Our university's accessibility service wants a robot that leads blind visitors along corridors, takes them by the hand and knocks at the door they want. It is a mobile robot with two arms. We need two a year.

1. It finds a held-out adult hand, 20 to 65 mm thick, and holds it 0.75 to 0.95 m above the floor with no more than 25 N. The person can always pull free, even with the power off.
2. The other hand knocks at 1.0 to 1.2 m, at least 150 mm beyond the base.
3. Each hand carries 0.2 kg.
4. It moves in any direction, turns on the spot and leads at 1 m/s. It takes 1:12 ramps and 5 mm door strips, and notices low obstacles ahead and at both sides.
5. It is at most 600 mm wide while leading and 1.4 m high, and weighs at most 30 kg.
6. A steady pull of 20 N at the held hand must not lift a wheel. A stumble of 50 N must not overturn it.
7. The person led has an emergency stop within 0.5 m of the held hand. It stops every drive. No arm may drop when the robot is stopped or loses power.
8. It carries our depth camera (99 x 20 x 23 mm, 1/4-20 socket in its base), which must turn 150 degrees each way and tilt 50 degrees up and down.
9. It carries our computer (105 x 105 x 65 mm, 1.5 kg, 30 W, 9 to 20 V), which has four M3 threads in its base on an 86 mm square.
10. It guides for 30 minutes between charges, in dry, heated buildings.

The maker builds machines in small batches. It has machining, welding, sheet-metal, printing, moulding, woodwork and electronics shops, and trade suppliers for castings, forgings, extrusions and standard parts.

---

## What a led person does to the robot

I plan for 29 kg. The held hand sits 0.84 m up and 0.34 m ahead of the shoulder, so a pull there decides the base and the shoulder. A 1:12 ramp asks for 29 x 9.81 x sin 4.8° = 24 N of drive. The payload adds 0.2 x 9.81 x 0.34 = 0.67 N m at the elbow.

## The choices that shape it

| Question | Option | At the brief's limits | Result |
|---|---|---|---|
| Base | Two driven wheels and castors | Cannot move sideways | Out |
| | Four omni wheels at 215 mm radius | Tipping edge 152 mm from centre, but one wheel lifts on uneven floor unless sprung | Out |
| | Three omni wheels at 215 mm | All touch without springs; edge only 107 mm out | Chosen |
| Leading hand | Two pivoting fingers, 90 mm long | Open to 65 mm, they lean about 40° apart and push the hand out | Out |
| | Parallel sliding jaws | Pads stay flat on the hand | Chosen |
| Shoulder | Arm on the servo's disc | A 50 N stumble at 0.42 m puts 21 N m across the servo | Out |
| | Arm on its own bearing pair | 21 N m / 12 mm = 1,750 N, against 2.9 kN rated | Chosen |
| Torso | Posts up to the shoulders | Need bracing; leads hang free | Out |
| | Folded box, 150 x 100 mm | Stiff in shear, with two struts at its waist; most leads run inside | Chosen |

## Keeping three wheels on the floor

The 100 mm wheels turn at 200 rpm, a rim speed of 1.05 m/s. The two front wheels stand 30° off the heading, so the robot goes ahead at 1.05 / cos 30° = 1.21 m/s.

If a pull lifts one wheel, the other two carry 142 N each. The wheel's outer row of rollers touches the floor 35.5 mm outside the outer bearing, and the bearings are 18 mm apart. The outer one therefore takes up to 142 x 53.5 / 18 = 422 N, which stays off the gearbox. One milled block holds both bearings and pilots the motor.

The narrow triangle is the price of three wheels. The floor plate reaches 240 mm radius, 13 mm above the floor. When a wheel lifts, its rim touches after atan(13 / 132) = 5.6° and widens the stance. The two lead batteries stand on the middle deck, where their plugs are easily reached. Together they lie left of and behind the centre, so a pull toward the left rear is the worst.

Against that pull, a 2 kg steel block stands on the floor plate at the front right, 147 mm from the centre along the line of the pull. Without it the rim would hold to 55 N, too little over a 50 N jolt. The block adds 2 x 9.81 x (0.24 + 0.147) / 0.84 = 9 N there, and 2 x 9.81 x (0.107 + 0.147) / 0.84 = 6 N to the pull that lifts a wheel. Amid the plate, the same 9 N would take 3.2 kg and use up the 30 kg allowed.

## Arms that guide and do not lift

The links are 192 and 171 mm long. A servo holds about a third of its stall torque for good.

| Axis | Asked, N m | Held / peak, N m |
|---|---|---|
| Shoulder and elbow, leading | 1.3 estimated + 0.67 payload = 2.0 | 1.9 / 5.7 |
| Shoulder, arm level | 2.9 estimated + 1.1 payload = 4.0 | 1.9 / 5.7 |
| Left wrist | 0.3 estimated + 0.35 payload | 0.83 / 2.5 |
| Neck tilt | 0.076 kg x 9.81 x 0.067 m = 0.05 | 0.6 / 1.8 |
| Each front wheel, ramp and 0.5 m/s² | 1.10 | 1.5 / 2.9 |

A level arm is thus a passing pose. While leading, torque is limited to the held value, so the arm yields to a person who leans on it.

## A grip that lets go

One crank with 23 mm arms drives two jaws through 39 mm links, and the gap runs from 15 to 74 mm. A current limit holds the crank to 0.9 N m. For hands of 20 to 65 mm the effective lever is 22 to 27 mm, so each jaw presses with 0.45 / 0.022 = 20 N at most. Almost shut, the lever would fall to 11.6 mm and the force rise to 39 N. The jaws' sleeves therefore meet and end the travel at a gap of 15 mm: 0.45 / 0.0205 = 22 N.

The right hand needs no such care. It has a fixed thumb and one driven finger, which presses with 1.26 N m / 73 mm = 17 N.

## Stopping without dropping an arm

The servos have no brakes. Each lead battery feeds its own rail through a relay. A stop on the chest, 0.38 m from the held hand, and one on the rear panel open both relays. The wheels' rail drops at once. The servos' rail follows about 3 s later, and in that time the computer opens the claw and lays it on the upper deck. Each wheel needs a spring-applied brake that holds on a ramp but stops gently enough to lift none. So do both arms' shoulders and elbows, on the motors ahead of the 200:1 gears, where a level arm's 4.0 N m shrinks to 0.02 N m; mass and room are to be worked out.

## Pieces and how they are made

At two robots a year nothing repays a mould or die.

| Pieces | Material | Process | What it asks of the shape |
|---|---|---|---|
| Plates, column, links, brackets | Aluminium 5052-H32: 1.9 and 3.04 mm, upper deck 4.76 mm | Laser, press brake; skirts rolled | 2 mm inside bends in thin sheet, 4 mm in thick |
| Bearing blocks, shoulder end plates and hubs | Aluminium 6061-T6 | Milled; hubs turned, then milled | Bearing seats bored in one set-up |
| Bearing sleeves, chassis spacers | Aluminium 6061-T6 | Turned; sawn | Plain sections |
| Ballast | Steel S235, flat bar 80 x 40 | Sawn, drilled, tapped | Blind M4 holes from below |
| Wheel axles | Stainless steel 303 | Turned | Journal and motor socket in one chucking |
| Deck posts | Aluminium 6063-T6 profile, 20 x 20 | Sawn, tapped | M5 in the core |
| Claw, neck stand, camera fork, lithium pack's holder | PETG | Filament printed | Layers along the load; brass inserts where threads are needed |
| Grip pads | Natural rubber, 2 mm | Laser | Flat, glued on |
| Driver, power and hub boards | FR4 | Two-layer boards | M3 holes at the corners |

The main bought parts are the servos, gear motors, omni wheels, bearings, batteries, converters, controller, six range sensors and stops.

## Leads through moving joints

Three leads make a loose turn round each hollow shoulder hub and enter it through a nylon bush. At the elbows and hands they loop outside. The 18 V and 12 V servo outlets take different plugs, so no lead fits an outlet of the other voltage. At the servos the plugs are alike, so there the leads must not be swapped: 18 V can ruin a 12 V servo. Tags or keys for these ends are to be worked out.

## Building and servicing it

1. Screw the ballast to the floor plate. Press the bearings on the axles in the open, then fit the three wheel units between the chassis plates.
2. Add posts, electronics, middle deck and batteries.
3. Fit the upper deck with the computer, then the lower column, struts, waist and upper column.
4. Build the beam with neck and camera on the bench and set it in.
5. Build each arm on its end plate, threading leads before their plug housings go on. Slide it into the beam and close the caps.

A battery charges in place: its plug is pulled from the power board and goes onto the charger.

## Check against the brief

| Need | Verdict |
|---|---|
| 1. Hold a hand | Height met, 0.84 m within 0.75 to 0.95 m; opening met, 74 mm for 65 mm. Force met by calculation, 17 to 20 N for the stated hands and 22 N at the jaws' stop, against 25 N. Finding the hand, and pulling free with and without power: to be tested |
| 2. Knock | Met: at 1.2 m the straight arm's thumb reaches √(463² − 110²) − 240 = about 210 mm beyond the base, against 150 mm, and at 1.0 m slightly more |
| 3. Carry 0.2 kg | Missed for lasting holds: 2.0 against 1.9 N m while leading. Short moves are within peak torque. The left shoulder and elbow need servos of 8 N m stall: 3 x 2.0 = 6.0 N m, and a third more because the arm's weight is estimated. Such servos are larger; their brackets, links and supply are to be worked out |
| 4. Travel | Speed met, 1.21 m/s ahead against 1 m/s; sideways and turning met. Ramp drive met, 52 N against 24 N; at a ramp's foot the floor plate has only about 2 mm left, to be tested. Door strips pass under the plate; climbing them is to be tested. Square ones are missed from rest, because they stop the rear wheel's sideways rollers, 8.5 mm in radius: 95 N x 7.7 / 3.5 = 209 N, against 52 x 2.9 / 1.5 = 100 N at peak. Wheels with larger rollers must be worked out, unless the buyer's strips are bevelled. Sensors cover front and sides, none looks back; detection to be tested |
| 5. Size and mass | Met as drawn: about 520 of 600 mm wide with the lead loops, 1,270 of 1,400 mm high. Mass estimated at 26.3 for the pieces + 2.0 for the ballast + 0.5 for the leads = 28.8 kg, to be weighed; whether the last 1.2 kg cover nine brakes, larger rollers, stronger servos and any added ballast is to be worked out |
| 6. Pull | To be tested: with the ballast, an estimated 27 + 6 = 33 N lifts a wheel, and the rim holds to 55 + 9 = 64 N on level floor. The robot stands on slopes up to 14°, so a 1:12 ramp takes up to 33 x tan 4.8° / tan 14° = 11 N off each. The 22 and 53 N left are too near 20 and 50 N for an estimate; the ballast must be worked out again from weighed pieces |
| 7. Stop | Reach met, 0.38 m against 0.5 m. Every drive loses its power, the servos after about 3 s. Standing on a ramp after a stop: missed, because the wheels have no brake to hold them; once they have, it is to be tested. No drop: missed if the supply breaks without warning, because the arms then sink, the left one onto the deck's bare rim. Controlled lowering to be tested |
| 8. Camera | Joint travel met: 180° each way for 150°, tilt 60° for 50°. Mount met: a 1/4-20 screw enters its base by 8 - 3 = 5 mm. Whether the camera's lead follows a full turn is to be tested |
| 9. Computer | Met: it stands on the upper deck, on four M3 screws 86 mm apart, with its own 64 Wh pack. That gives 11.1 V, within 9 to 20 V, and lasts 64 / (11.1 x 3) = 1.9 h nominal with camera and USB hub |
| 10. Duty | To be tested. The servo battery gives 7 Ah / 5 A = 1.4 h nominal, less in practice; the wheels' draw is unknown. Dry, heated buildings suit the open boards, which have no seals |

## Still to be drawn

The model that follows has none of these changes:

- Holding up release: brakes, larger rollers, stronger servos, tagged or keyed servo leads, ballast to suit the weighed pieces.

design.py (build123d, millimetres) builds the pieces and their assembly, and ends with product, the parts list, where each made piece names the folder of its shop programs. Its other words: bodies: what moves as one, the first standing still; joins: how the copies of a body hold; joints: a tree, each at 0 in the pose drawn; loops: pins that close a linkage; rolls: how it runs on the floor; cables: drawn only; order: each copy with the way it comes from, and how far; show: about six seconds of the product at work; along: threaded on before the wire is fixed; yearly: how many are made in a year; spec: the ratings, loads, sizes and flows of such a product; drives: what moves each axis; tools: tool points with their payload. Part 1 of 4:

FILE: design.py
"""Guide robot: two arms and a camera on a three-wheel omnidirectional base. It faces +y; its left is -x."""

import math
from collections import namedtuple

from build123d import *


# Sheet and fasteners
T, R = 1.9, 2  # aluminium sheet and its inside bend radius
K = T + R  # from a wall's outside to the end of the bend
PLATE, PLATE_R = 3.04, 4  # thick sheet and its inside bend radius
CLEAR = {2: 2.4, 2.5: 2.9, 3: 3.4, 4: 4.5, 5: 5.5}
PITCH = {2: 0.4, 2.5: 0.45, 3: 0.5, 4: 0.7, 5: 0.8}
THREAD_DEPTH = {3: 8, 4: 12, 5: 16}
CLINCH = {3: 4.2, 4: 5.4}  # holes for self-clinching nuts and standoffs
STANDOFF, BOARD = 8, 1.6
CHAMFER, LEAD_IN = 0.5, 0.3  # on shafts and on bearing seats
TIGHT, SLIP = 0.01, 0.01  # the axle bearings' turning rings are pressed on (k5), and their standing rings slide in (H7)
PLAY = 0.2  # a side, between a fork or channel and what slides into it; the screws draw it up
BOND = 0.04  # play of the shoulder bearing's thin rings, which retaining compound fills

# Heights
AXLE_Z, FLOOR_TOP, CHASSIS_GAP = 50, 16, 91  # the floor plate lies low, so that its rim catches the robot as soon as a wheel lifts
CHASSIS_TOP = FLOOR_TOP + CHASSIS_GAP + PLATE
MIDDLE_TOP, DECK_TOP, WAIST_TOP, BEAM_BOTTOM, BEAM_TOP = 245, 610, 915, 1039, 1117
SHOULDER_Z, NECK_Z, HEIGHT = 1090, 1192, 1270

# Chassis; radii are measured from its centre
DECK_R, DECK_T = 240, 4.76
WHEEL_ANGLES = (30, 150, 270)
WHEEL_AT, WHEEL_W, WHEEL_BODY_R, WHEEL_RECESS = 215, 38, 46, 6
ROLLER_AT, ROLLER_ROW, ROLLER_HALF, ROLLER_PIN = 41.5, 9, 19.5, 3
HUB_D, HUB_CIRCLE, HUB_PILOT, FLANGE_T = 31, 22, 12, 8
WHEEL_NOTCH = (192, 47)  # its floor and half its width
BLOCK_FACE, BLOCK_T, BLOCK_W, BLOCK_SCREW, RETAINER = 191, 25, 52, 20, 19
AXLE_BEARING, BEARING_GAP, BLOCK_LIP = (15, 24, 5), 13, 22  # 6802
BLOCK_BORE, END_PLAY = 2 * AXLE_BEARING[2] + BEARING_GAP, 0.1
BLOCK_WINDOW, BLOCK_CORNER = (39, 28), 2  # the window's height over the axle and its diameter
AXLE_END, AXLE_SHOULDER, AXLE_SOCKET, SET_SCREW_AT, CLIP_GROOVE = 149, 17.5, (8.02, 17), 157, (14.3, 1.1)
FLANGE_FACE = WHEEL_AT - WHEEL_W / 2 + WHEEL_RECESS
AXLE_JOURNAL, AXLE_FACE, AXLE_PILOT = BLOCK_FACE - AXLE_END, FLANGE_FACE - AXLE_END, (HUB_PILOT - 0.04, 8)
CLIP_AT, AXLE_LEAD, SLEEVE = AXLE_JOURNAL - BLOCK_BORE, 14.95, (AXLE_SHOULDER, 15.1)  # the bearings slip over the lead
MOTOR_FACE, MOTOR_D, GEARBOX_L, MOTOR_L, ENCODER_L = 143, 42, 41.5, 67, 14
MOTOR_SHAFT, MOTOR_BOSS, MOTOR_CIRCLE, MOTOR_PILOT, MOTOR_SINK = 8, 25, 35, (25.02, 3), (7.5, 4.5)
MOTOR_PLUG = (GEARBOX_L + MOTOR_L + 9, 5)  # behind the gearbox's face, and to each side
BLOCK_L, NOSE_R, KEY_HOLE = BLOCK_FACE - MOTOR_FACE, 21.5, 6  # the block's nose carries the motor, and a key reaches the set screw through it
SKIRT_R, SKIRT_ARC, SKIRT_GAP, SPACER, SPACER_ANGLE = 238, 93, 0.5, 12.7, 38
SPACER_AT = math.sqrt((SKIRT_R - T) ** 2 - (SPACER / 2) ** 2) - SPACER / 2
BALLAST, BALLAST_AT, BALLAST_ANGLE, BALLAST_SCREW = (80, 80, 40), 170, 60, 28  # at the front right, opposite the batteries
POST, POST_CORNER = 20, 1.5
POST_SLOT = ((10, -3.1), (8.2, -3.1), (8.2, -5.5), (6.7, -5.5), (4, -2.8), (4, 2.8), (6.7, 5.5), (8.2, 5.5), (8.2, 3.1), (10, 3.1))
SHORT_POST, LONG_POST = MIDDLE_TOP - PLATE - CHASSIS_TOP, DECK_TOP - DECK_T - MIDDLE_TOP
SHORT_POST_AT, SHORT_POST_ANGLES = 200, (90, 210, 330)
LONG_POST_AT, LONG_POST_ANGLES = 226, (30, 150, 210, 330)
CABLE_HOLE, MIDDLE_HOLE_AT = 60, (0, 30)  # in each deck
SONAR_AT, SONAR_FOOT, SONAR_Z, SONAR_ANGLES = 228, (213, 14), 28, (-5, 30, 72, 108, 150, 185)
SONAR_CAN, SONAR_CAN_AT, SONAR_SCREWS, SONAR_WINDOW = 16, 13, ((-20, 12), (20, 12)), (9, 10, 16)
PANEL_Y, PANEL_W, PANEL_H, PANEL_FOOT, BUTTON_AT, BUTTON_D = -222, 104, 44, (42, -208), (24, 25), 19
BUTTON_TABS, BUTTON_STROKE = (4.75, 3.5), 2
MUSHROOM_Z, MUSHROOM_D, MUSHROOM_STROKE, MUSHROOM_DEEP = 1075, 16, 4, 28  # the stop on the chest, within reach of the person led
TRAY_SCREWS = ((-138, -155), (138, -155), (-98, 90), (98, 90))
TERMINAL_AT, TERMINAL_SCREW, TERMINAL_PITCH, COMB_T = ((-95, -125), (95, -125)), 42, 12, 0.8
STEP_UP, STEP_UP_AT, STEP_UP_SCREW = (54, 74, 32), (-108, -22), 32
CONTROLLER_AT, CONTROLLER_TURN = (12, -85), 90
CONTROLLER_HOLES = ((-20.3, -24.1), (-19, 24.1), (31.8, -19), (31.8, 8.9))  # Uno R3 pattern
PIN_PITCH, HEADER_H, SHIELD_PLUG = 2.54, 13, (2.3, 7.6, 14)
SHIELD_PINS = {**{f"D{n}": (30.5 - PIN_PITCH * n, 17) for n in range(14)}, **{f"A{n}": (17.8 + PIN_PITCH * n, -17) for n in range(6)}}  # each with 5 V and ground beside it
WHEEL_PINS, STATE_PINS = (("D2", "D3", "D9"), ("D4", "D5", "D10"), ("D6", "D7", "D11")), ("D8", "D12")  # an encoder's two channels and the driver's line
SONAR_PINS = ("A0", "A1", "A2", "A3", "A4", "A5")  # one line each
CONVERTER_AT, CONVERTER_HOLES = (-42, -72), ((-13, -26), (13, 26))
DRIVER_AT, DRIVER_SIZE = ((56, 82), (-56, 82), (0, 82)), (52, 92)
BOARD_INSET = 4.5  # from a board's edges to its screws

# Middle and upper deck
BATTERY, BATTERY_AT, BATTERY_STRAP_Y, STRAP_W, STRAP_FOOT = (65, 151, 94), ((-104, -88), (0, -84)), -45, 20, 10.5
BATTERY_TAB, BATTERY_PLAY, PACK_PLAY = (22, 70), 0.8, 0.6  # the play all round takes up a battery's tolerance
BATTERY_LID, TAB_W, TAB_Z, BOOT, FUSE_HOLDER, FUSE_HOLDER_Z = 12, 6.3, 4.6, (9.6, 18, 5.2), (14, 12, 30), 48
XT60, XT60_WALL, XT60_DEPTH, XT60_PITCH, XT60_HOLE = (15.5, 8.2), 1, 7, 7.2, 2.7  # the batteries' plugs
XT60_MOUTH, XT60_HEEL, XT60_GRIP = 16.35, 1.85, 19  # the socket's ends from its pins; the plug's length outside it
FOAM = (12, STRAP_W, 3.4)  # pads of 5 mm foam under the clamps, as squeezed by a third
FUSE_BOX_AT, FUSE_BOX_TURN, FUSE_BOX, POWER_SIZE = (98, 122), 35, (122, 84, 45), (104, 36)
POWER_AT = ((0, 19), (0, -19))  # under the fuse cover: the servos' board, then the wheels'
CLAMP_D, CLAMP_T, CLAMP_W, CLAMP_EYE = 6, 1, 8, 7.5  # cable clamps; the eye is measured from the cable
CLAMPS = {"servo rail": (70, -5, -90), "wheel rail": (68, -40, -100)}  # x, y, heading; both lead away from the deck's edge
COMPUTER, COMPUTER_AT, COMPUTER_SCREW, COMPUTER_BUTTON = (105, 105, 65), (80, -140), 43, (-5, 18)
DECK_SPARE = (-105, -196)  # a screw in a spare fixing hole
PACK, PACK_AT, PACK_TURN, PACK_STRAP_Y = (32, 135, 45), (-135, -102), 47, -38
USB_HUB, USB_HUB_AT, USB_HUB_SCREW = (30, 70, 20), (168, -92), 25

# Column
COLUMN_W, COLUMN_D, COLUMN_FLANGE, COLUMN_SCREW_Y = 150, 100, 24, 37
WAIST_UNDER = WAIST_TOP - PLATE
LOW_HOLES, LOW_HOLE_D, LOW_SCREWS = (697, 864), 80, (640, 760, 880)
LOW_SPARE = ((-45, 815), (20, 815))
FRONT_HOLES, REAR_HOLES, HIGH_SCREWS = ((967, 80),), ((964, 65), (1051, 70)), (945, 1020)
FRONT_SPARE = ((-4, 1040), (-22, 1040), (-52, 1058), (44, 1055))
SIDE_HOLE_D, SIDE_TOP_SCREW, SIDE_FOOT_SCREW = 44, (60, 30), (88, 34)
WAIST_W, WAIST_LIP, WAIST_SCREWS, WAIST_SCREW_Y = 200, 16, (-50, 0, 50), 59.5
STRUT_W, STRUT_FLANGE, STRUT_LEAN, STRUT_BEND_X, STRUT_TOP_SCREW, STRUT_FOOT_SCREW = 56, 20, 14.5, 93, (85.5, 15), (187, 15)

# Shoulder beam
BEAM_HALF, END_T, END_CORNER, END_SCREWS, BEAM_SCREW = 185, 10, 3.5, (1046, 1074, 1090, 1106), (43, 1105)
BEAM_IN, BEAM_TIE = COLUMN_D / 2 - 2 * T - PLAY, (81, BEAM_SCREW[1])  # half the room between the beam's plates; the screws that tie them to its top
CAP_W, CAP_TOP, CAP_START, CAP_SCREW = 55, 1152, 58, 14
SHOULDER_BEARING, SHOULDER_GAP, SHOULDER_LIP, SHOULDER_COLLAR = (30, 42, 7), 5, 38.6, 33  # a pair of 6806
SHOULDER_BORE, SHOULDER_SLEEVE = 2 * SHOULDER_BEARING[2] + SHOULDER_GAP, (SHOULDER_BEARING[1] - 0.2, SHOULDER_LIP)
END_BOSS, END_PAD = (24, 20.5), (-23, 33.8)  # the bearings' boss: half width and depth; the pitch servo's pad: upper edge and depth
HUB_BORE, HUB_WAY, HUB_RECESS, HUB_SPIGOT = 13, 10, (26.05, 1.2), (15, 1.7)  # the arm's leads run through the hub
LEAD_BUSH, LEAD_BUSH_AT = (8, HUB_WAY + 0.05, 8), 14  # pressed into the hub's side, below the bearings' seat, so that the leads don't chafe
LUG_SINK, HUB_GRIP = (5.4, 25), 12  # counterbores for the pitch servo's screws, and what they leave of the hub
BEAM_CABLE_HOLES = ((-92, 0), (92, 0), (0, 30))
HUB_BOARD_AT, HUB_SIZE, ADAPTER_AT, ADAPTER, ADAPTER_SCREW = (40, 0), (31, 76), (-40, 0), (18, 48, 15), 16

# Bus servos: z is the output axis, and the case runs off toward -y. lug, case and face are half heights.
Servo = namedtuple("Servo", "width length top lug case face cover cover_end disc circle thread lugs")
LARGE = Servo(40.2, 61.1, 14, 17.5, 20.5, 22, 14, -41, 26, 22, 2.5, ((17.3, -4), (17.3, -26), (11, -44.3)))
MEDIUM = Servo(35.6, 50.6, 12, 14.75, 17.75, 19.25, 11, -32.5, 21, 16, 2, ((15, -6.3), (15, -23.3), (8.5, -35.8)))
CLAW = Servo(28.5, 46.5, 11.25, 17, 17, 19, 0, 0, 20.5, 16, 2, ())
NECK = Servo(36, 46.5, 11.25, 18, 18, 20, 0, 0, 20.5, 16, 2, ())
DISC_T, LUG_DEPTH, COVER_PLAY = 5, 7, 0.3
BUS_PLUG, USB_SHELL, JACK, PLUG_GRIP = (11, 4.4, 4), (12, 4.5, 5), (5.5, 9), 14  # USB type A; barrel jack 5.5 x 2.5
ADAPTER_PLUG, MICRO_USB, MICRO_GRIP = (9, 4.4, 4), (6.9, 1.8, 5), (10.5, 6.5, 12)  # 2 mm pitch; USB micro-B
PLUG_TIGHT = 0.04  # by this much a socket's springs grip their plug
CLAW_SIDE_Y, CLAW_SIDE_Z, CLAW_SOCKET_Z, SOCKET_Y, END_SOCKET = (-4, -28), 6, -10, -28, 6.3
CLAW_SIDE_DEPTH, CLAW_DISC_DEPTH = 3.5, 2.5  # the claw servo's holes take 3 mm of screw in its sides and 2 in its disc

# Arms; each link hangs toward -z from its joint
ARM_X, UPPER_ARM, FOREARM = 211, 192, 171
BRACKET_WEB, BRACKET_TOP, BRACKET_TOE = 24.2, 24.2, 26  # from the roll axis
UPPER_BACK = LARGE.lug + PLATE  # half the width of the elbow servo with its shims, and of the upper arm's back
UPPER_IN, FORE_IN = UPPER_BACK + PLAY, LARGE.face + PLAY  # half the room between each link's sides
UPPER_TOP, UPPER_END, UPPER_SIDE = 15, -188, (-171.5, -62)
UPPER_HOLES, UPPER_HOLE_D, UPPER_SCREWS, UPPER_SCREW_Y = (-27, -89, -151), 25, (-76, -128), -13.2
LEAD_HOLE, UPPER_LEAD_HOLE, FORE_LEAD_HOLE = 12, (6, -116), (5, -69)  # in the links' sides
FORE_D, FORE_TOP, FORE_END, FORE_CHEEK = 40, -30, -128, 15
FORE_HOLES, FORE_HOLE_D, FORE_SCREWS, FORE_SCREW_Y = (-51, -76, -101), 12, (-50, -113), -9.5
FOOT_SCREW, FOOT_HALF, LIP_SCREW, THUMB_SCREW = (11.5, 6.8), 18.8, (11, -116), (7, FORE_SCREWS[1])
FORK_REACH, FORK_CHEEK = 25, 10.5  # from a medium servo's axis to a fork's web; half a narrow cheek's width

# Right gripper
FINGER_W, FINGER_SCREW, PAD = 22, (-2, 6), (20, 30, 2)
THUMB_TOP, THUMB_BEND, THUMB_LEAN, THUMB_L = 113, -4, 20, 102
THUMB_ROOT = 38  # its width on the forearm
FINGER_HEEL, FINGER_KNEE, FINGER_BEND, FINGER_L = 16, -50, 60, 78

# Left claw; z runs from the claw servo's front face to the fingertips
CLAW_GAP = 2.5  # room for screw heads behind the claw servo
CRANK_R, CRANK_TOP, LINK_L, LINK_W, PIN_L = 23, 9.5, 39, 9, 6
RAIL_HALF, RAIL_END, RAIL_W, RAIL_WALL, RAIL_BASE, RAIL_TOP = 71.5, 8, 31, 5.2, -16, 31.4
ROD_D, ROD_Y, ROD_Z, SLIDER = 4, 9, 25.5, (-51.5, 4.5, 19.5, 31)
JAW_WEB, JAW_FOOT, JAW_NECK, JAW_PLAY = 4, -5.5, 3.5, 0.5  # each jaw's long sleeve passes the other's web, up to its short foot
CLAW_COVER, COVER_WINDOW, COVER_SCREW_Z = 1.6, (32, 19), 10  # the crank and links swing through the window
ROD_PLAY, ROD_FLOAT = 0.3, 0.8  # one rod guides a jaw; the other runs in a slot, so that their pitch may be off
JAW_W, JAW_FACE, JAW_TIP, ROD_L, CLAW_OPENING = 28, -19, 93, 140, (15, 74)  # at the smaller gap the jaws' sleeves end their travel

# Neck and camera
YAW_Y, NECK_OFFSET, STAND_W, STAND_WALL, STAND_SCREW = -12, 24, 44, 3, 16.5
STAND_H = NECK_Z - NECK.face - BEAM_TOP
CAMERA, CAMERA_THREAD = (99, 20, 23), 6.35  # 1/4-20 UNC tripod socket
CAMERA_RISE, CAMERA_FORK_W, FORK_WALL = HEIGHT - CAMERA[2] - NECK_Z, 22, 3

# Where the plugs stand on the three boards
POWER_PLUGS = {"battery": (-43.5, 0), "load": (43.5, 0), "buttons": (-26.6, 13.5), "mushroom": (-38, 13.5), "state": (-16, 2.5)}
HUB_PLUGS = {"18 V": (0, 32.5), "12 V": (-7, -23.5), "adapter": (7.2, -12.5), "neck": (-8.45, -12.5), "left hand": (-7.2, -3), "right hand": (7.2, -2),
             **{f"{side} {servo}": (x, y) for side, x in (("left", -7.2), ("right", 7.2)) for servo, y in (("pitch", 25), ("roll", 16), ("elbow", 7))}}
DRIVER_PLUGS = {"supply": (0, 30.5), "motor": (0, 40), "control": (7, -41.5), "encoder": (-9, -41.5)}
PLUG_H, TERMINAL_H, POLE_PITCH, XT30_PITCH = 10, 6, 6.35, 5  # a plug's top and a terminal's mouth over the board; their poles' spacings

LEFT_ELBOW, LEFT_WRIST, CRANK_TURN, FINGER_TURN = 80, 18, 57, 45

UP, DOWN, RIGHT, LEFT, FRONT, REAR = (0, 0, 1), (0, 0, -1), (1, 0, 0), (-1, 0, 0), (0, 1, 0), (0, -1, 0)
ON_FLOOR = (Align.CENTER, Align.CENTER, Align.MIN)
HANGING = (Align.CENTER, Align.CENTER, Align.MAX)


# ---------------------------------------------------------------- sketching and sheet-metal features

def at_x(x):
    """Sketch plane (y, z) that extrudes toward +x."""
    return Plane.YZ.offset(x)


def at_y(y):
    """Sketch plane (x, z) that extrudes toward -y."""
    return Plane.XZ.offset(-y)


def at_z(z):
    return Plane.XY.offset(z)


def aim(at, z, y=None):
    """A place whose z and y axes point the given ways."""
    return Location(Plane(at, z_dir=z) if y is None else Plane(at, x_dir=Vector(y).cross(Vector(z)), z_dir=z))


def turned(point, angle):
    c, s = math.cos(math.radians(angle)), math.sin(math.radians(angle))
    return point[0] * c - point[1] * s, point[0] * s + point[1] * c


def pair(*points):
    """The points and their mirror images."""
    return [(side * u, v) for u, v in points for side in (-1, 1)]


def four(u, v):
    return pair((u, -v), (u, v))


def moved(points, by, angle=0):
    return [(by[0] + u, by[1] + v) for u, v in (turned(p, angle) for p in points)]


def ring(points, angles):
    return [turned(p, a) for a in angles for p in points]


def disc_screws(servo, at=(0, 0)):
    return moved(ring([(servo.circle / 2, 0)], range(45, 360, 90)), at)


def board_holes(size):
    return four(size[0] / 2 - BOARD_INSET, size[1] / 2 - BOARD_INSET)


def strap_screws(size, y):
    return pair((size[0] / 2 + STRAP_FOOT, y))


def span(u0, u1, v0, v1, mode=Mode.ADD):
    with Locations(((u0 + u1) / 2, (v0 + v1) / 2)):
        Rectangle(abs(u1 - u0), abs(v1 - v0), mode=mode)


def block(x0, x1, y0, y1, z0, z1, mode=Mode.ADD):
    with Locations(((x0 + x1) / 2, (y0 + y1) / 2, (z0 + z1) / 2)):
        Box(abs(x1 - x0), abs(y1 - y0), abs(z1 - z0), mode=mode)


def holes(points, d):
    with Locations(*points):
        Circle(d / 2, mode=Mode.SUBTRACT)


def round_off(points, radius):
    """Fillets the sketch's corners at these points."""
    fillet([vertices().sort_by_distance((*p, 0))[0] for p in points], radius)


def reliefs(half, v, depth=K):
    """A bend relief in each edge of a web that is 2 x half wide, from v to v + 2."""
    with Locations(*pair((half, v + 1))):
        SlotOverall(2 * (depth + 2), 2, mode=Mode.SUBTRACT)


def disc_holes(servo, at=(0, 0)):
    """The pattern of a servo's output disc."""
    holes(disc_screws(servo, at), CLEAR[servo.thread])
    holes([at], servo.circle / 2 - 1)


def bend(start, end, first, second):
    """A sheet's bend about the line from start to end; first and second point from it to the two walls."""
    start, end, first, second = map(Vector, (start, end, first, second))
    section = Face(Wire.make_polygon([start + first * R, end + first * R, end + first * K, start + first * K]))
    add(Solid.revolve(section, first.get_angle(second), Axis(start, first.cross(second))))


def strip(points, t=T, r=R):
    """Section of a bent strip whose middle line runs through the points."""
    with BuildLine(mode=Mode.PRIVATE) as middle:
        FilletPolyline(*points, radius=r + t / 2)
    a, b = (middle.wire().offset_2d(t / 2, side=side, closed=False) for side in (Side.LEFT, Side.RIGHT))
    ends = [Edge.make_line(a @ k, min((b @ 0, b @ 1), key=lambda p: (p - a @ k).length)) for k in (0, 1)]
    return Face(Wire([*a.edges(), *b.edges(), *ends]))


def bores(places, d, depth):
    """Flat-bottomed holes that go down from each place."""
    with Locations(*places):
        Cylinder(d / 2, depth, align=HANGING, mode=Mode.SUBTRACT)


def tapped(places, m):
    """Blind threads, drilled four pitches deeper."""
    bores(places, m, THREAD_DEPTH[m])
    bores(places, m - PITCH[m], THREAD_DEPTH[m] + 4 * PITCH[m])


# Hole patterns that two pieces share
BLOCK_SCREWS = [(BLOCK_FACE - BLOCK_T / 2, side * BLOCK_SCREW) for side in (-1, 1)]
MOTOR_SCREWS = ring([(MOTOR_CIRCLE / 2, 0)], range(45, 360, 90))
HUB_SCREWS = ring([(HUB_CIRCLE / 2, 0)], (0, 120, 240))
SPACER_ANGLES = [a + side * SPACER_ANGLE for a in SHORT_POST_ANGLES for side in (-1, 1)]
SPACERS = ring([(SPACER_AT, 0)], SPACER_ANGLES)
BALLAST_SCREWS = ring(moved(four(BALLAST_SCREW, BALLAST_SCREW), (BALLAST_AT, 0)), [BALLAST_ANGLE])
SHORT_POSTS, LONG_POSTS = ring([(SHORT_POST_AT, 0)], SHORT_POST_ANGLES), ring([(LONG_POST_AT, 0)], LONG_POST_ANGLES)
SONAR_FEET = [(SONAR_FOOT[0], side * SONAR_FOOT[1]) for side in (-1, 1)]
TERMINAL_SCREWS = [p for at in TERMINAL_AT for p in moved(pair((TERMINAL_SCREW, 0)), at)]
STEP_UP_SCREWS = moved(pair((STEP_UP_SCREW, 0)), STEP_UP_AT)
TRAY_STANDOFFS = moved(CONTROLLER_HOLES, CONTROLLER_AT, CONTROLLER_TURN) + moved(CONVERTER_HOLES, CONVERTER_AT) + [p for at in DRIVER_AT for p in moved(board_holes(DRIVER_SIZE), at)]
BATTERY_SCREWS = [p for at in BATTERY_AT for p in moved(strap_screws(BATTERY, BATTERY_STRAP_Y), at)]
POWER_STANDOFFS = moved([p for at in POWER_AT for p in moved(board_holes(POWER_SIZE), at)], FUSE_BOX_AT, FUSE_BOX_TURN)
CLAMP_SCREWS = moved([moved([(0, CLAMP_EYE)], (x, y), heading)[0] for x, y, heading in CLAMPS.values()], FUSE_BOX_AT, FUSE_BOX_TURN)
FUSE_BOX_FEET = [(0, side * (FUSE_BOX[1] / 2 + 9)) for side in (-1, 1)]
COMPUTER_SCREWS = four(COMPUTER_SCREW, COMPUTER_SCREW)
USB_HUB_SCREWS, ADAPTER_SCREWS = ([(0, -y), (0, y)] for y in (USB_HUB_SCREW, ADAPTER_SCREW))
PACK_SCREWS = moved(strap_screws(PACK, PACK_STRAP_Y), PACK_AT, PACK_TURN)
WAIST_FLANGE_SCREWS = [(x, side * WAIST_SCREW_Y) for side in (-1, 1) for x in WAIST_SCREWS]
HORN_SCREWS, BRACKET_SCREWS = ring([(LARGE.circle / 2, 0)], (0, 45, 135, 180)), ring([(12, 0)], (90, 225, 315))  # in the shoulder hub, clear of its leads
HUB_STANDOFFS = moved(board_holes(HUB_SIZE), HUB_BOARD_AT)
FAR_LUGS, NEAR_LUGS, MEDIUM_LUGS = pair(*LARGE.lugs[1:]), pair(*LARGE.lugs[:2]), pair(*MEDIUM.lugs[:2])


# ---------------------------------------------------------------- base

def make_floor_plate():
    with BuildPart() as plate:
        with BuildSketch():
            Circle(DECK_R)
            with PolarLocations(0, 3, WHEEL_ANGLES[0]):
                span(WHEEL_NOTCH[0], DECK_R + 5, -WHEEL_NOTCH[1], WHEEL_NOTCH[1], Mode.SUBTRACT)
            fillet(vertices(), 3)
            holes(ring(BLOCK_SCREWS, WHEEL_ANGLES) + SPACERS + BALLAST_SCREWS, CLEAR[4])
        extrude(amount=PLATE)
    return plate.part


def make_chassis_plate():
    with BuildPart() as plate:
        with BuildSketch():
            Circle(DECK_R)
            holes([(0, 0)], CABLE_HOLE)
            holes(ring(BLOCK_SCREWS, WHEEL_ANGLES) + SPACERS, CLEAR[4])
            holes(SHORT_POSTS, CLEAR[5])
            holes([*TRAY_SCREWS, *TERMINAL_SCREWS, *STEP_UP_SCREWS], CLINCH[4])
            holes(ring(SONAR_FEET, SONAR_ANGLES) + pair(PANEL_FOOT), 3)
        extrude(amount=PLATE)
    return plate.part


def make_chassis_spacer():
    with BuildPart() as spacer:
        Box(SPACER, SPACER, CHASSIS_GAP, align=ON_FLOOR)
        tapped([aim((0, 0, 0), DOWN), aim((0, 0, CHASSIS_GAP), UP)], 4)
        bores([aim((SPACER / 2, 0, CHASSIS_GAP / 2), RIGHT)], 4, SPACER)
    return spacer.part


def make_ballast():
    """Sawn from flat bar; it keeps the robot from tipping toward its batteries."""
    with BuildPart() as ballast:
        Box(*BALLAST, align=ON_FLOOR)
        tapped([aim((*p, 0), DOWN) for p in four(BALLAST_SCREW, BALLAST_SCREW)], 4)
    return ballast.part


def make_skirt():
    with BuildPart() as skirt:
        with BuildSketch(Plane.XZ.rotated((0, 0, -SKIRT_ARC / 2))):
            span(SKIRT_R - T, SKIRT_R, SKIRT_GAP, CHASSIS_GAP - SKIRT_GAP)
        revolve(axis=Axis.Z, revolution_arc=SKIRT_ARC)
        bores([Rot(0, 0, side * SPACER_ANGLE) * aim((SKIRT_R + 1, 0, CHASSIS_GAP / 2), RIGHT) for side in (-1, 1)], CLEAR[4], 5)
    return skirt.part


BLOCK_BOTTOM, BLOCK_TOP = FLOOR_TOP - AXLE_Z, FLOOR_TOP + CHASSIS_GAP - AXLE_Z
BLOCK_THREADS = [aim((side * BLOCK_SCREW, y, -BLOCK_T / 2), way) for y, way in ((BLOCK_BOTTOM, REAR), (BLOCK_TOP, FRONT)) for side in (-1, 1)]


def make_bearing_block():
    """z = 0 is the face toward the wheel, and y points up. The gearbox's boss is piloted in the nose, in line with the bearings."""
    with BuildPart() as housing:
        with BuildSketch():
            span(-BLOCK_W / 2, BLOCK_W / 2, BLOCK_BOTTOM, BLOCK_TOP)
            fillet(vertices(), BLOCK_CORNER)
            holes([(0, BLOCK_WINDOW[0])], BLOCK_WINDOW[1])
        extrude(amount=-BLOCK_T)
        with BuildSketch(at_z(-BLOCK_T)):
            Circle(NOSE_R)
        extrude(amount=BLOCK_T - BLOCK_L)
        bores([(0, 0)], BLOCK_LIP, BLOCK_L)
        for at, d, depth in ((Pos(), AXLE_BEARING[1] + SLIP, BLOCK_BORE + END_PLAY), (aim((0, 0, -BLOCK_L), DOWN), *MOTOR_PILOT)):
            with Locations(at):
                CounterSinkHole(d / 2, d / 2 + LEAD_IN, depth, 90)
        bores(MOTOR_SCREWS, CLEAR[4], BLOCK_L)
        bores(MOTOR_SCREWS, *MOTOR_SINK)
        bores([aim((0, NOSE_R, SET_SCREW_AT - BLOCK_FACE), FRONT)], KEY_HOLE, NOSE_R)
        tapped([(0, -RETAINER), (0, RETAINER)], 3)
        tapped(BLOCK_THREADS, 4)
    return housing.part


def make_bearing_cap():
    """Bears on the outer ring only."""
    with BuildPart() as cap:
        with BuildSketch():
            SlotOverall(2 * RETAINER + 9, BLOCK_LIP + 10, rotation=90)
            holes([(0, 0)], BLOCK_LIP)
            holes([(0, -RETAINER), (0, RETAINER)], CLEAR[3])
        extrude(amount=T)
    return cap.part


def sleeve(size, length):
    with BuildPart() as tube:
        with BuildSketch():
            Circle(size[0] / 2)
            holes([(0, 0)], size[1])
        extrude(amount=length)
    return tube.part


def make_bearing_sleeve():
    """Stands between the inner rings, so that no pressing force passes through the balls."""
    return sleeve(SLEEVE, BEARING_GAP)


def make_wheel_axle():
    """z = 0 is the end that takes the motor's shaft."""
    journal, socket_, drill = (AXLE_BEARING[0] + TIGHT) / 2, AXLE_SOCKET[0] / 2, AXLE_SOCKET[0] / 2 - 0.11
    with BuildPart() as axle:
        with BuildSketch(Plane.XZ):
            span(0, AXLE_LEAD / 2, 0, CLIP_AT)
            span(0, journal, CLIP_AT, AXLE_JOURNAL)
            span(0, AXLE_SHOULDER / 2, AXLE_JOURNAL, AXLE_FACE)
            span(0, HUB_D / 2, AXLE_FACE - FLANGE_T, AXLE_FACE)
            span(0, AXLE_PILOT[0] / 2, AXLE_FACE, AXLE_FACE + AXLE_PILOT[1])
            span(CLIP_GROOVE[0] / 2, journal, CLIP_AT - CLIP_GROOVE[1], CLIP_AT, Mode.SUBTRACT)
            span(0, socket_, 0, AXLE_SOCKET[1], Mode.SUBTRACT)
            Polygon((0, 0), (drill, 0), (drill, AXLE_SOCKET[1] + 1), (0, AXLE_SOCKET[1] + 1 + drill * math.tan(math.radians(20))), align=None, mode=Mode.SUBTRACT)
            chamfer([vertices().sort_by_distance(p)[0] for p in ((AXLE_LEAD / 2, 0), (socket_, 0), (AXLE_PILOT[0] / 2, AXLE_FACE + AXLE_PILOT[1]))], CHAMFER)
        revolve(axis=Axis.Z)
        bores([(*p, AXLE_FACE) for p in HUB_SCREWS], 4, FLANGE_T)
        bores([aim((journal, 0, SET_SCREW_AT - AXLE_END), RIGHT)], 4, journal)
    return axle.part


def make_hub_cap():
    with BuildPart() as cap:
        with BuildSketch():
            Circle(HUB_D / 2 + 1)
            holes(HUB_SCREWS, CLEAR[4])
        extrude(amount=PLATE)
    return cap.part


def make_tray():
    with BuildPart() as tray:
        with BuildSketch():
            Polygon((-150, -167), (150, -167), (150, 40), (92, 130), (-92, 130), (-150, 40), align=None)
            fillet(vertices(), 14)
            holes([(0, 0)], CABLE_HOLE)
            holes(TRAY_SCREWS, CLEAR[4])
            holes(TRAY_STANDOFFS, CLINCH[3])
            holes(TERMINAL_SCREWS + STEP_UP_SCREWS, CLEAR[4])
        extrude(amount=T)
    return tray.part


def make_switch_panel():
    half, toe = PANEL_W / 2, PANEL_FOOT[1] + 8
    with BuildPart() as panel:
        with BuildSketch(at_y(PANEL_Y + T)):
            span(-half, half, K, PANEL_H)
            round_off(pair((half, PANEL_H)), 2)
            holes(pair(BUTTON_AT), BUTTON_D + 0.2)
        extrude(amount=T)
        bend((-half, PANEL_Y + K, K), (half, PANEL_Y + K, K), REAR, DOWN)
        with BuildSketch():
            span(-half, half, PANEL_Y + K, toe)
            round_off(pair((half, toe)), 2)
            holes(pair(PANEL_FOOT), CLEAR[3])
        extrude(amount=T)
    return panel.part


def make_sonar_bracket():
    head, half, neck, top, toe = 26, SONAR_FOOT[1] + 6, SONAR_Z - 12, SONAR_Z + 17, SONAR_FOOT[0] - 7
    with BuildPart() as bracket:
        with BuildSketch(at_x(SONAR_AT - T)):
            span(-half, half, K, neck)
            span(-head, head, neck, top)
            span(-SONAR_WINDOW[0], SONAR_WINDOW[0], *SONAR_WINDOW[1:], Mode.SUBTRACT)
            round_off(pair((head, top), (head, neck), *[(SONAR_WINDOW[0], z) for z in SONAR_WINDOW[1:]]), 2)
            holes(pair((SONAR_CAN_AT, SONAR_Z)), SONAR_CAN + 0.6)
            holes(moved(SONAR_SCREWS, (0, SONAR_Z)), CLEAR[2.5])
        extrude(amount=T)
        bend((SONAR_AT - K, -half, K), (SONAR_AT - K, half, K), RIGHT, DOWN)
        with BuildSketch():
            span(toe, SONAR_AT - K, -half, half)
            round_off([(toe, -half), (toe, half)], 3)
            holes(SONAR_FEET, CLEAR[3])
        extrude(amount=T)
    return bracket.part


def post_section():
    """20 x 20 profile with four 6 mm slots and a core for M5."""
    with BuildSketch() as section:
        RectangleRounded(POST, POST, POST_CORNER)
        with PolarLocations(0, 4):
            Polygon(*reversed(POST_SLOT), align=None, mode=Mode.SUBTRACT)
        holes([(0, 0)], 5 - PITCH[5])
    return section.sketch


def post(length):
    with BuildPart() as profile:
        extrude(post_section(), amount=length)
        bores([aim((0, 0, 0), DOWN), aim((0, 0, length), UP)], 5, THREAD_DEPTH[5])
    return profile.part


def make_short_post():
    return post(SHORT_POST)


def make_long_post():
    return post(LONG_POST)


def make_middle_deck():
    with BuildPart() as deck:
        with BuildSketch():
            Circle(DECK_R)
            holes([MIDDLE_HOLE_AT], CABLE_HOLE)
            holes(SHORT_POSTS + LONG_POSTS, CLEAR[5])
            holes(BATTERY_SCREWS + moved(FUSE_BOX_FEET, FUSE_BOX_AT, FUSE_BOX_TURN), CLINCH[4])
            holes(POWER_STANDOFFS + CLAMP_SCREWS, CLINCH[3])
        extrude(amount=PLATE)
    return deck.part


def make_upper_deck():
    with BuildPart() as deck:
        with BuildSketch():
            Circle(DECK_R)
            holes([(0, 0)], CABLE_HOLE)
            holes(LONG_POSTS, CLEAR[5])
            holes(four(*SIDE_FOOT_SCREW) + four(*STRUT_FOOT_SCREW) + PACK_SCREWS + [DECK_SPARE], 4)
            holes(moved(COMPUTER_SCREWS, COMPUTER_AT) + moved(USB_HUB_SCREWS, USB_HUB_AT), CLEAR[3])
        extrude(amount=DECK_T)
    return deck.part


def cradle(size, play, strap_y):
    """A plate under a battery, with a lip at each end and two ears for the strap's screws."""
    half, end, ear = size[0] / 2, size[1] / 2 + play, size[0] / 2 + STRAP_FOOT + 7
    with BuildPart() as tray:
        with BuildSketch():
            Rectangle(2 * half, 2 * (end - R))
            with Locations((0, strap_y)):
                RectangleRounded(2 * ear, STRAP_W, 2)
            holes(strap_screws(size, strap_y), CLEAR[4])
        extrude(amount=T)
        for side in (-1, 1):
            bend((-half, side * (end - R), K), (half, side * (end - R), K), (0, side, 0), DOWN)
            with BuildSketch(at_y(side * (end + T / 2))):
                span(-half, half, K, 16)
                round_off(pair((half, 16)), 3)
            extrude(amount=T / 2, both=True)
    return tray.part


def make_battery_tray():
    return cradle(BATTERY, BATTERY_PLAY, BATTERY_STRAP_Y)


def make_pack_tray():
    return cradle(PACK, PACK_PLAY, PACK_STRAP_Y)


def strap(size, play, lip=None):
    """A hat section over a battery, or with a lip only the half of it at +x."""
    side, toe, top = size[0] / 2 + play + T / 2, size[0] / 2 + STRAP_FOOT + 7, size[2] + FOAM[2] + T / 2
    half = [(toe, T / 2), (side, T / 2), (side, top)]
    with BuildPart() as hat:
        with BuildSketch(Plane.XZ):
            add(strip(half + ([(side - lip, top)] if lip else [(-x, z) for x, z in reversed(half)])))
        extrude(amount=STRAP_W / 2, both=True)
        bores([(*p, T) for p in strap_screws(size, 0)], CLEAR[4], T)
    return hat.part


def make_battery_clamp():
    return strap(BATTERY, BATTERY_PLAY, lip=FOAM[0] + 6)


def make_pack_strap():
    return strap(PACK, PACK_PLAY)


def make_fuse_cover():
    x, y, top = FUSE_BOX[0] / 2, FUSE_BOX[1] / 2, FUSE_BOX[2]
    toe = FUSE_BOX_FEET[1][1] + 7
    with BuildPart() as cover:
        with BuildSketch(at_z(top - T)):
            Rectangle(2 * (x - K), 2 * (y - K))
        extrude(amount=T)
        for side in (-1, 1):
            bend((K + 2 - x, side * (y - K), top - K), (x - K - 2, side * (y - K), top - K), (0, side, 0), UP)
            with BuildSketch(at_y(side * (y - T / 2))):
                span(K + 2 - x, x - K - 2, K, top - K)
            extrude(amount=T / 2, both=True)
            bend((-15, side * (y + R), K), (15, side * (y + R), K), (0, -side, 0), DOWN)
            with BuildSketch():
                span(-15, 15, side * (y + R), side * toe)
                round_off(pair((15, side * toe)), 3)
                holes(FUSE_BOX_FEET, CLEAR[4])
            extrude(amount=T)
            bend((side * (x - K), K + 2 - y, top - K), (side * (x - K), y - K - 2, top - K), (side, 0, 0), UP)
            with BuildSketch(at_x(side * (x - T / 2))):  # the leads leave under the end walls
                span(K + 2 - y, y - K - 2, 22, top - K)
                round_off(pair((y - K - 2, 22)), 2)
            extrude(amount=T / 2, both=True)
    return cover.part


def circuit_board(size):
    with BuildPart() as board:
        with BuildSketch():
            RectangleRounded(*size, 2)
            holes(board_holes(size), 3.2)
        extrude(amount=BOARD)
    return board.part


def make_driver_board():
    return circuit_board(DRIVER_SIZE)


def make_power_board():
    with BuildPart() as board:
        add(circuit_board(POWER_SIZE))
        bores([(*p, BOARD) for p in moved(pair((XT60_PITCH / 2, 0)), POWER_PLUGS["battery"], 90)], XT60_HOLE, BOARD)  # for the battery socket's pins
    return board.part


def make_hub_board():
    return circuit_board(HUB_SIZE)


# ---------------------------------------------------------------- column and beam

COLUMN_IN = COLUMN_W / 2 - T  # outside of the flanges that the side plates are screwed to
COLUMN_FLAT = COLUMN_IN - K


def column_flanges(z0, z1, screws):
    """The two flanges of a front or rear plate."""
    for side in (-1, 1):
        bend((side * COLUMN_FLAT, COLUMN_D / 2 - K, z0), (side * COLUMN_FLAT, COLUMN_D / 2 - K, z1), (side, 0, 0), FRONT)
        with BuildSketch(at_x(side * (COLUMN_IN - T / 2))) as flange:
            span(COLUMN_D / 2 - COLUMN_FLANGE, COLUMN_D / 2 - K, z0, z1)
            round_off([(COLUMN_D / 2 - COLUMN_FLANGE, z) for z in (z0, z1)], 2)
            holes([(COLUMN_SCREW_Y, z) for z in screws], CLINCH[3])
        extrude(flange.sketch, amount=T / 2, both=True)


def make_lower_face():
    with BuildPart() as plate:
        with BuildSketch(at_y(COLUMN_D / 2)):
            span(-COLUMN_FLAT, COLUMN_FLAT, DECK_TOP, WAIST_UNDER)
            holes([(0, z) for z in LOW_HOLES], LOW_HOLE_D)
            holes([(-x, z) for x, z in LOW_SPARE], CLEAR[3])
        extrude(amount=T)
        column_flanges(DECK_TOP, WAIST_UNDER - 5, LOW_SCREWS)
    return plate.part


def make_lower_side():
    half, lip, toe = COLUMN_D / 2 - K - 0.3, SIDE_TOP_SCREW[0] - 9, SIDE_FOOT_SCREW[0] + 9
    with BuildPart() as plate:
        with BuildSketch(at_x(COLUMN_IN)):
            span(-half, half, DECK_TOP + K, WAIST_UNDER - K)
            holes([(0, z) for z in LOW_HOLES], SIDE_HOLE_D)
            holes(pair(*[(COLUMN_SCREW_Y, z) for z in LOW_SCREWS]), CLEAR[3])
        extrude(amount=T)
        bend((COLUMN_IN - R, -half, WAIST_UNDER - K), (COLUMN_IN - R, half, WAIST_UNDER - K), RIGHT, UP)
        with BuildSketch(at_z(WAIST_UNDER - T)):
            span(lip, COLUMN_IN - R, -half, half)
            round_off([(lip, -half), (lip, half)], 3)
            holes(four(*SIDE_TOP_SCREW), CLINCH[4])
        extrude(amount=T)
        bend((COLUMN_IN + K, -half, DECK_TOP + K), (COLUMN_IN + K, half, DECK_TOP + K), LEFT, DOWN)
        with BuildSketch(at_z(DECK_TOP)):
            span(COLUMN_IN + K, toe, -half, half)
            round_off([(toe, -half), (toe, half)], 3)
            holes(four(*SIDE_FOOT_SCREW), CLEAR[4])
        extrude(amount=T)
    return plate.part


def make_strut():
    sin, cos = math.sin(math.radians(STRUT_LEAN)), math.cos(math.radians(STRUT_LEAN))
    out, down, flat = Vector(cos, 0, sin), Vector(sin, 0, -cos), STRUT_W / 2 - K
    head = Vector(STRUT_BEND_X, 0, WAIST_UNDER - K)  # axes of the upper and the lower bend
    length = (head.Z + (K + R) * sin - DECK_TOP - K) / cos
    foot, across = head + out * (K + R) + down * length, Vector(0, flat, 0)
    lip, toe = STRUT_TOP_SCREW[0] - 8, STRUT_FOOT_SCREW[0] + 9
    with BuildPart() as strut:
        with BuildSketch(Plane(head + out * R, x_dir=FRONT, z_dir=out)):
            span(-flat, flat, -length, 0)
        extrude(amount=T)
        bend(head - across, head + across, out, UP)
        with BuildSketch(at_z(WAIST_UNDER - T)):
            span(lip, head.X, -flat, flat)
            round_off([(lip, -flat), (lip, flat)], 3)
            holes(four(*STRUT_TOP_SCREW), CLINCH[4])
        extrude(amount=T)
        bend(foot - across, foot + across, -out, DOWN)
        with BuildSketch(at_z(DECK_TOP)):
            span(foot.X, toe, -flat, flat)
            round_off([(toe, -flat), (toe, flat)], 3)
            holes(four(*STRUT_FOOT_SCREW), CLEAR[4])
        extrude(amount=T)
        for side in (-1, 1):
            bend(head + across * side + down * 4, head + across * side + down * (length - 8), out, (0, side, 0))
            with BuildSketch(Plane(head + Vector(0, side * (STRUT_W - T) / 2, 0), x_dir=out, z_dir=REAR)):
                span(K - STRUT_FLANGE, 0, 8 - length, -4)
                round_off([(K - STRUT_FLANGE, -4), (K - STRUT_FLANGE, 8 - length)], 2)
            extrude(amount=T / 2, both=True)
    return strut.part


def make_waist_plate():
    with BuildPart() as plate:
        with BuildSketch():
            Rectangle(WAIST_W, COLUMN_D)
            Rectangle(COLUMN_W, COLUMN_D + 2 * WAIST_LIP)
            fillet(vertices(), 3)
            holes([(0, 0)], CABLE_HOLE)
            holes(four(*SIDE_TOP_SCREW) + four(*STRUT_TOP_SCREW), CLEAR[4])
            holes(WAIST_FLANGE_SCREWS, CLINCH[4])
        extrude(amount=PLATE)
    return plate.part


def upper_face(windows, spare=()):
    toe = COLUMN_D / 2 + WAIST_LIP
    with BuildPart() as plate:
        with BuildSketch(at_y(COLUMN_D / 2)):
            span(-COLUMN_FLAT, COLUMN_FLAT, WAIST_TOP + K, BEAM_BOTTOM)
            span(-COLUMN_W / 2, COLUMN_W / 2, BEAM_BOTTOM, BEAM_TOP)
            reliefs(COLUMN_W / 2, BEAM_BOTTOM, K + T)
            for z, d in windows:
                holes([(0, z)], d)
            holes([*pair(BEAM_SCREW), *spare], CLEAR[3])
        extrude(amount=T)
        column_flanges(WAIST_TOP + 7, BEAM_BOTTOM, HIGH_SCREWS)
        bend((-COLUMN_FLAT, COLUMN_D / 2 + R, WAIST_TOP + K), (COLUMN_FLAT, COLUMN_D / 2 + R, WAIST_TOP + K), REAR, DOWN)
        with BuildSketch(at_z(WAIST_TOP)):
            span(-COLUMN_FLAT, COLUMN_FLAT, COLUMN_D / 2 + R, toe)
            round_off(pair((COLUMN_FLAT, toe)), 3)
            holes(WAIST_FLANGE_SCREWS, CLEAR[4])
        extrude(amount=T)
    return plate.part


def make_chest_plate():
    return upper_face((*FRONT_HOLES, (MUSHROOM_Z, MUSHROOM_D + 0.2)), FRONT_SPARE)


def make_back_plate():
    return upper_face(REAR_HOLES)


def make_upper_side():
    with BuildPart() as plate:
        with BuildSketch():
            span(T - COLUMN_D / 2, COLUMN_D / 2 - T, WAIST_TOP, BEAM_BOTTOM)
            fillet(vertices(), 1)
            holes([(0, sum(HIGH_SCREWS) / 2)], SIDE_HOLE_D)
            holes(pair(*[(COLUMN_SCREW_Y, z) for z in HIGH_SCREWS]), CLEAR[3])
        extrude(amount=T)
    return plate.part


def make_beam_plate():
    with BuildPart() as plate:
        with BuildSketch():
            span(-BEAM_HALF, BEAM_HALF, BEAM_BOTTOM, BEAM_TOP)
            holes([(0, REAR_HOLES[1][0])], REAR_HOLES[1][1] + 2)
            fillet(vertices(), 1)
            holes(pair(BEAM_SCREW, BEAM_TIE, *[(BEAM_HALF - END_T / 2, z) for z in END_SCREWS]), CLEAR[3])
        extrude(amount=T)
    return plate.part


def make_beam_top():
    half, lip = BEAM_HALF - END_T - 0.3, BEAM_SCREW[1] - 8
    with BuildPart() as top:
        with BuildSketch(at_z(BEAM_TOP - T)):
            Rectangle(2 * half, 2 * (BEAM_IN - K))
            holes(BEAM_CABLE_HOLES, LEAD_HOLE)
            holes(moved(four(STAND_SCREW, STAND_SCREW), (0, YAW_Y)) + moved(ADAPTER_SCREWS, ADAPTER_AT), CLEAR[3])
            holes(HUB_STANDOFFS, CLINCH[3])
        extrude(amount=T)
        for side in (-1, 1):
            bend((-half, side * (BEAM_IN - K), BEAM_TOP - K), (half, side * (BEAM_IN - K), BEAM_TOP - K), (0, side, 0), UP)
            with BuildSketch(at_y(side * (BEAM_IN - T / 2))):
                span(-half, half, lip, BEAM_TOP - K)
                round_off(pair((half, lip)), 2)
                holes(pair(BEAM_SCREW, BEAM_TIE), CLINCH[3])
            extrude(amount=T / 2, both=True)
    return top.part


END_BOTTOM, END_TOP, END_CROWN, END_TONGUE = BEAM_BOTTOM - SHOULDER_Z, BEAM_TOP - SHOULDER_Z, CAP_TOP - T - SHOULDER_Z, CAP_W / 2 - T - 0.2
END_HALF = BEAM_IN - PLAY
END_THREADS = [aim((side * END_HALF, z - SHOULDER_Z, -END_T / 2), (side, 0, 0)) for side in (-1, 1) for z in END_SCREWS]
END_THREADS += [aim((side * CAP_SCREW, END_CROWN, -END_T / 2), FRONT) for side in (-1, 1)]


def make_end_plate():
    """z = 0 is the outer face; the origin lies on the pitch axis, and y points up. The leads wind round the hub between the boss and the servo."""
    with BuildPart() as plate:
        with BuildSketch():
            span(-END_HALF, END_HALF, END_BOTTOM, END_TOP)
            span(-END_TONGUE, END_TONGUE, END_TOP, END_CROWN)
            round_off(pair((END_TONGUE, END_CROWN), (END_TONGUE, END_TOP)), END_CORNER)
        extrude(amount=-END_T)
        for top, depth in (END_BOSS, END_PAD):
            block(-END_BOSS[0], END_BOSS[0], END_BOTTOM, top, -depth, -END_T)
        bores([(0, 0)], SHOULDER_LIP, END_BOSS[1])
        with Locations((0, 0, 0)):
            CounterSinkHole((SHOULDER_BEARING[1] + BOND) / 2, SHOULDER_BEARING[1] / 2 + LEAD_IN, SHOULDER_BORE, 90)
        bores(FAR_LUGS, CLEAR[2.5], END_PAD[1])
        bores(FAR_LUGS, *LUG_SINK)
        tapped(END_THREADS, 3)
    return plate.part


def make_shoulder_sleeve():
    """Spaces the outer rings."""
    return sleeve(SHOULDER_SLEEVE, SHOULDER_GAP)


def make_beam_cap():
    side, top = (CAP_W - T) / 2, CAP_TOP - T / 2
    with BuildPart() as cap:
        with BuildSketch(at_x(CAP_START)):
            add(strip([(-side, BEAM_TOP), (-side, top), (side, top), (side, BEAM_TOP)]))
        extrude(amount=BEAM_HALF - CAP_START, dir=RIGHT)
        block(BEAM_HALF - END_T - 1, BEAM_HALF, -CAP_W, CAP_W, BEAM_TOP, BEAM_TOP + 4, Mode.SUBTRACT)  # clears the tongue's root
        bores([(BEAM_HALF - END_T / 2, side * CAP_SCREW, CAP_TOP) for side in (-1, 1)], CLEAR[3], T)
    return cap.part


# ---------------------------------------------------------------- arms

PITCH_SERVO_X = BEAM_HALF - END_PAD[1] - PLATE - LARGE.lug
HUB_SEAT, HUB_L = (x - PITCH_SERVO_X - LARGE.face for x in (BEAM_HALF + 0.3, ARM_X - BRACKET_WEB))  # the collar stands clear of the bearing
HUB_WINDOW, HUB_SLOT = 7, 6  # the leads enter this far from the disc, and leave by a slot this deep under the bracket

def make_shoulder_hub():
    """z = 0 lies on the pitch servo's disc, whose rim centres the hub; the spigot centres the bracket. The leads come in from +y and leave toward -y."""
    seat, end = (SHOULDER_BEARING[0] - BOND) / 2, HUB_L + HUB_SPIGOT[1]
    with BuildPart() as hub:
        with BuildSketch(Plane.XZ):
            span(HUB_BORE / 2, seat, -HUB_RECESS[1], HUB_SEAT)
            span(HUB_BORE / 2, SHOULDER_COLLAR / 2, HUB_SEAT, HUB_L)
            span(HUB_BORE / 2, HUB_SPIGOT[0] / 2, HUB_L, end)
            span(0, HUB_RECESS[0] / 2, -HUB_RECESS[1], 0, Mode.SUBTRACT)
            chamfer(vertices().sort_by_distance((seat, -HUB_RECESS[1]))[0], CHAMFER)
            chamfer(vertices().sort_by_distance((HUB_SPIGOT[0] / 2, end))[0], LEAD_IN)
        revolve(axis=Axis.Z)
        bores([(*p, HUB_L) for p in HORN_SCREWS], CLEAR[2.5], HUB_L)
        bores([(*p, HUB_L) for p in HORN_SCREWS], LUG_SINK[0], HUB_L - HUB_GRIP)
        tapped([(*p, HUB_L) for p in BRACKET_SCREWS], 3)
        bores([aim((0, seat, HUB_WINDOW), FRONT)], HUB_WAY, seat)
        block(-HUB_WAY / 2, HUB_WAY / 2, -SHOULDER_COLLAR, 0, HUB_L - HUB_SLOT, end, Mode.SUBTRACT)
    return hub.part


def servo_shim(servo, lugs, half, top):
    """Fills the step between a servo's lugs and its raised cover."""
    window = servo.cover + COVER_PLAY
    with BuildPart() as shim:
        with BuildSketch():
            span(-half, half, servo.top - servo.length - 1.5, top)
            span(-window, window, servo.cover_end - COVER_PLAY, top, Mode.SUBTRACT)
            fillet(vertices(), 1)
            holes(lugs, CLEAR[2.5])
        extrude(amount=PLATE)
    return shim.part


def make_large_shim():
    return servo_shim(LARGE, FAR_LUGS, LARGE.face - R + 0.4, -21)


def make_medium_shim():
    return servo_shim(MEDIUM, MEDIUM_LUGS, FOOT_HALF, 8)


def make_shoulder_bracket():
    """Holds the roll servo by its lugs; its web is screwed to the hub, and the arm's leads lie in the web's slot."""
    heel, flat, top, bottom = K - BRACKET_WEB, LARGE.lug + PLAY - R, BRACKET_TOP - K, LARGE.lugs[1][1] - 5
    window, toe = LARGE.cover + COVER_PLAY, BRACKET_TOE
    with BuildPart() as bracket:
        with BuildSketch(at_x(-BRACKET_WEB)):
            span(-flat, flat, bottom, top)
            holes([(0, 0)], HUB_SPIGOT[0] + 0.2)
            span(-HUB_WAY / 2, HUB_WAY / 2, bottom, 0, Mode.SUBTRACT)
            round_off(pair((HUB_WAY / 2, bottom)), 2)
            holes(BRACKET_SCREWS, CLEAR[3])
        extrude(amount=T)
        for side in (-1, 1):
            bend((heel, side * flat, bottom), (heel, side * flat, top), LEFT, (0, side, 0))
            with BuildSketch(at_y(side * (LARGE.lug + PLAY + T / 2))):
                span(heel, toe, bottom, top)
                span(-window, window, bottom, LARGE.top + COVER_PLAY, Mode.SUBTRACT)
                round_off([*pair((window, LARGE.top + COVER_PLAY)), (toe, top), (toe, bottom)], 2.5)
                holes(NEAR_LUGS, CLEAR[2.5])
            extrude(amount=T / 2, both=True)
        bend((heel, 2 - flat, top), (heel, flat - 2, top), LEFT, UP)
        with BuildSketch(at_z(BRACKET_TOP - T)):
            span(heel, toe, 2 - flat, flat - 2)
            round_off([(toe, 2 - flat), (toe, flat - 2)], 2)
        extrude(amount=T)
    return bracket.part


ELBOW_LUGS = [(y, -UPPER_ARM - v) for y, v in FAR_LUGS]


def make_upper_arm():
    half, flat, rear = UPPER_IN + T, UPPER_IN - R, -LARGE.face - T
    with BuildPart() as arm:
        with BuildSketch(at_y(LARGE.face + T)):
            span(-flat, flat, UPPER_END, UPPER_TOP)
            span(-half, half, UPPER_SIDE[1], UPPER_TOP)
            span(1 - half, half - 1, UPPER_END, UPPER_SIDE[0])
            round_off(pair((half, UPPER_TOP)), 6)
            reliefs(half, UPPER_SIDE[1])
            reliefs(half, UPPER_SIDE[0] - 2)
            holes([(0, z) for z in UPPER_HOLES], UPPER_HOLE_D)
            disc_holes(LARGE)
        extrude(amount=T)
        for side in (-1, 1):
            bend((side * flat, LARGE.face - R, UPPER_SIDE[0]), (side * flat, LARGE.face - R, UPPER_SIDE[1]), (side, 0, 0), FRONT)
            with BuildSketch(at_x(side * (UPPER_IN + T / 2))):
                span(rear, LARGE.face - R, *UPPER_SIDE)
                round_off([(rear, z) for z in UPPER_SIDE], 2)
                holes(ELBOW_LUGS, CLEAR[2.5])
                holes([(UPPER_SCREW_Y, z) for z in UPPER_SCREWS], CLEAR[3])
                holes([UPPER_LEAD_HOLE], LEAD_HOLE)
            extrude(amount=T / 2, both=True)
    return arm.part


def make_upper_arm_back():
    flat, z0, z1, toe = UPPER_BACK - K, UPPER_SCREWS[1] - 10, UPPER_SCREWS[0] + 10, UPPER_SCREW_Y + 6
    with BuildPart() as back:
        with BuildSketch(at_y(-LARGE.face)):
            span(-UPPER_BACK, UPPER_BACK, UPPER_END, UPPER_TOP)
            round_off(pair((UPPER_BACK, UPPER_TOP)), 4)
            for side in (-1, 1):
                span(side * flat, side * UPPER_BACK, z0, z1, Mode.SUBTRACT)
            reliefs(UPPER_BACK, z1)
            reliefs(UPPER_BACK, z0 - 2)
            holes([(0, z) for z in UPPER_HOLES[1:]], UPPER_HOLE_D)
            disc_holes(LARGE)
        extrude(amount=T)
        for side in (-1, 1):
            bend((side * flat, R - LARGE.face, z0), (side * flat, R - LARGE.face, z1), (side, 0, 0), REAR)
            with BuildSketch(at_x(side * (UPPER_BACK - T / 2))):
                span(R - LARGE.face, toe, z0, z1)
                round_off([(toe, z0), (toe, z1)], 2)
                holes([(UPPER_SCREW_Y, z) for z in UPPER_SCREWS], CLINCH[3])
            extrude(amount=T / 2, both=True)
    return back.part
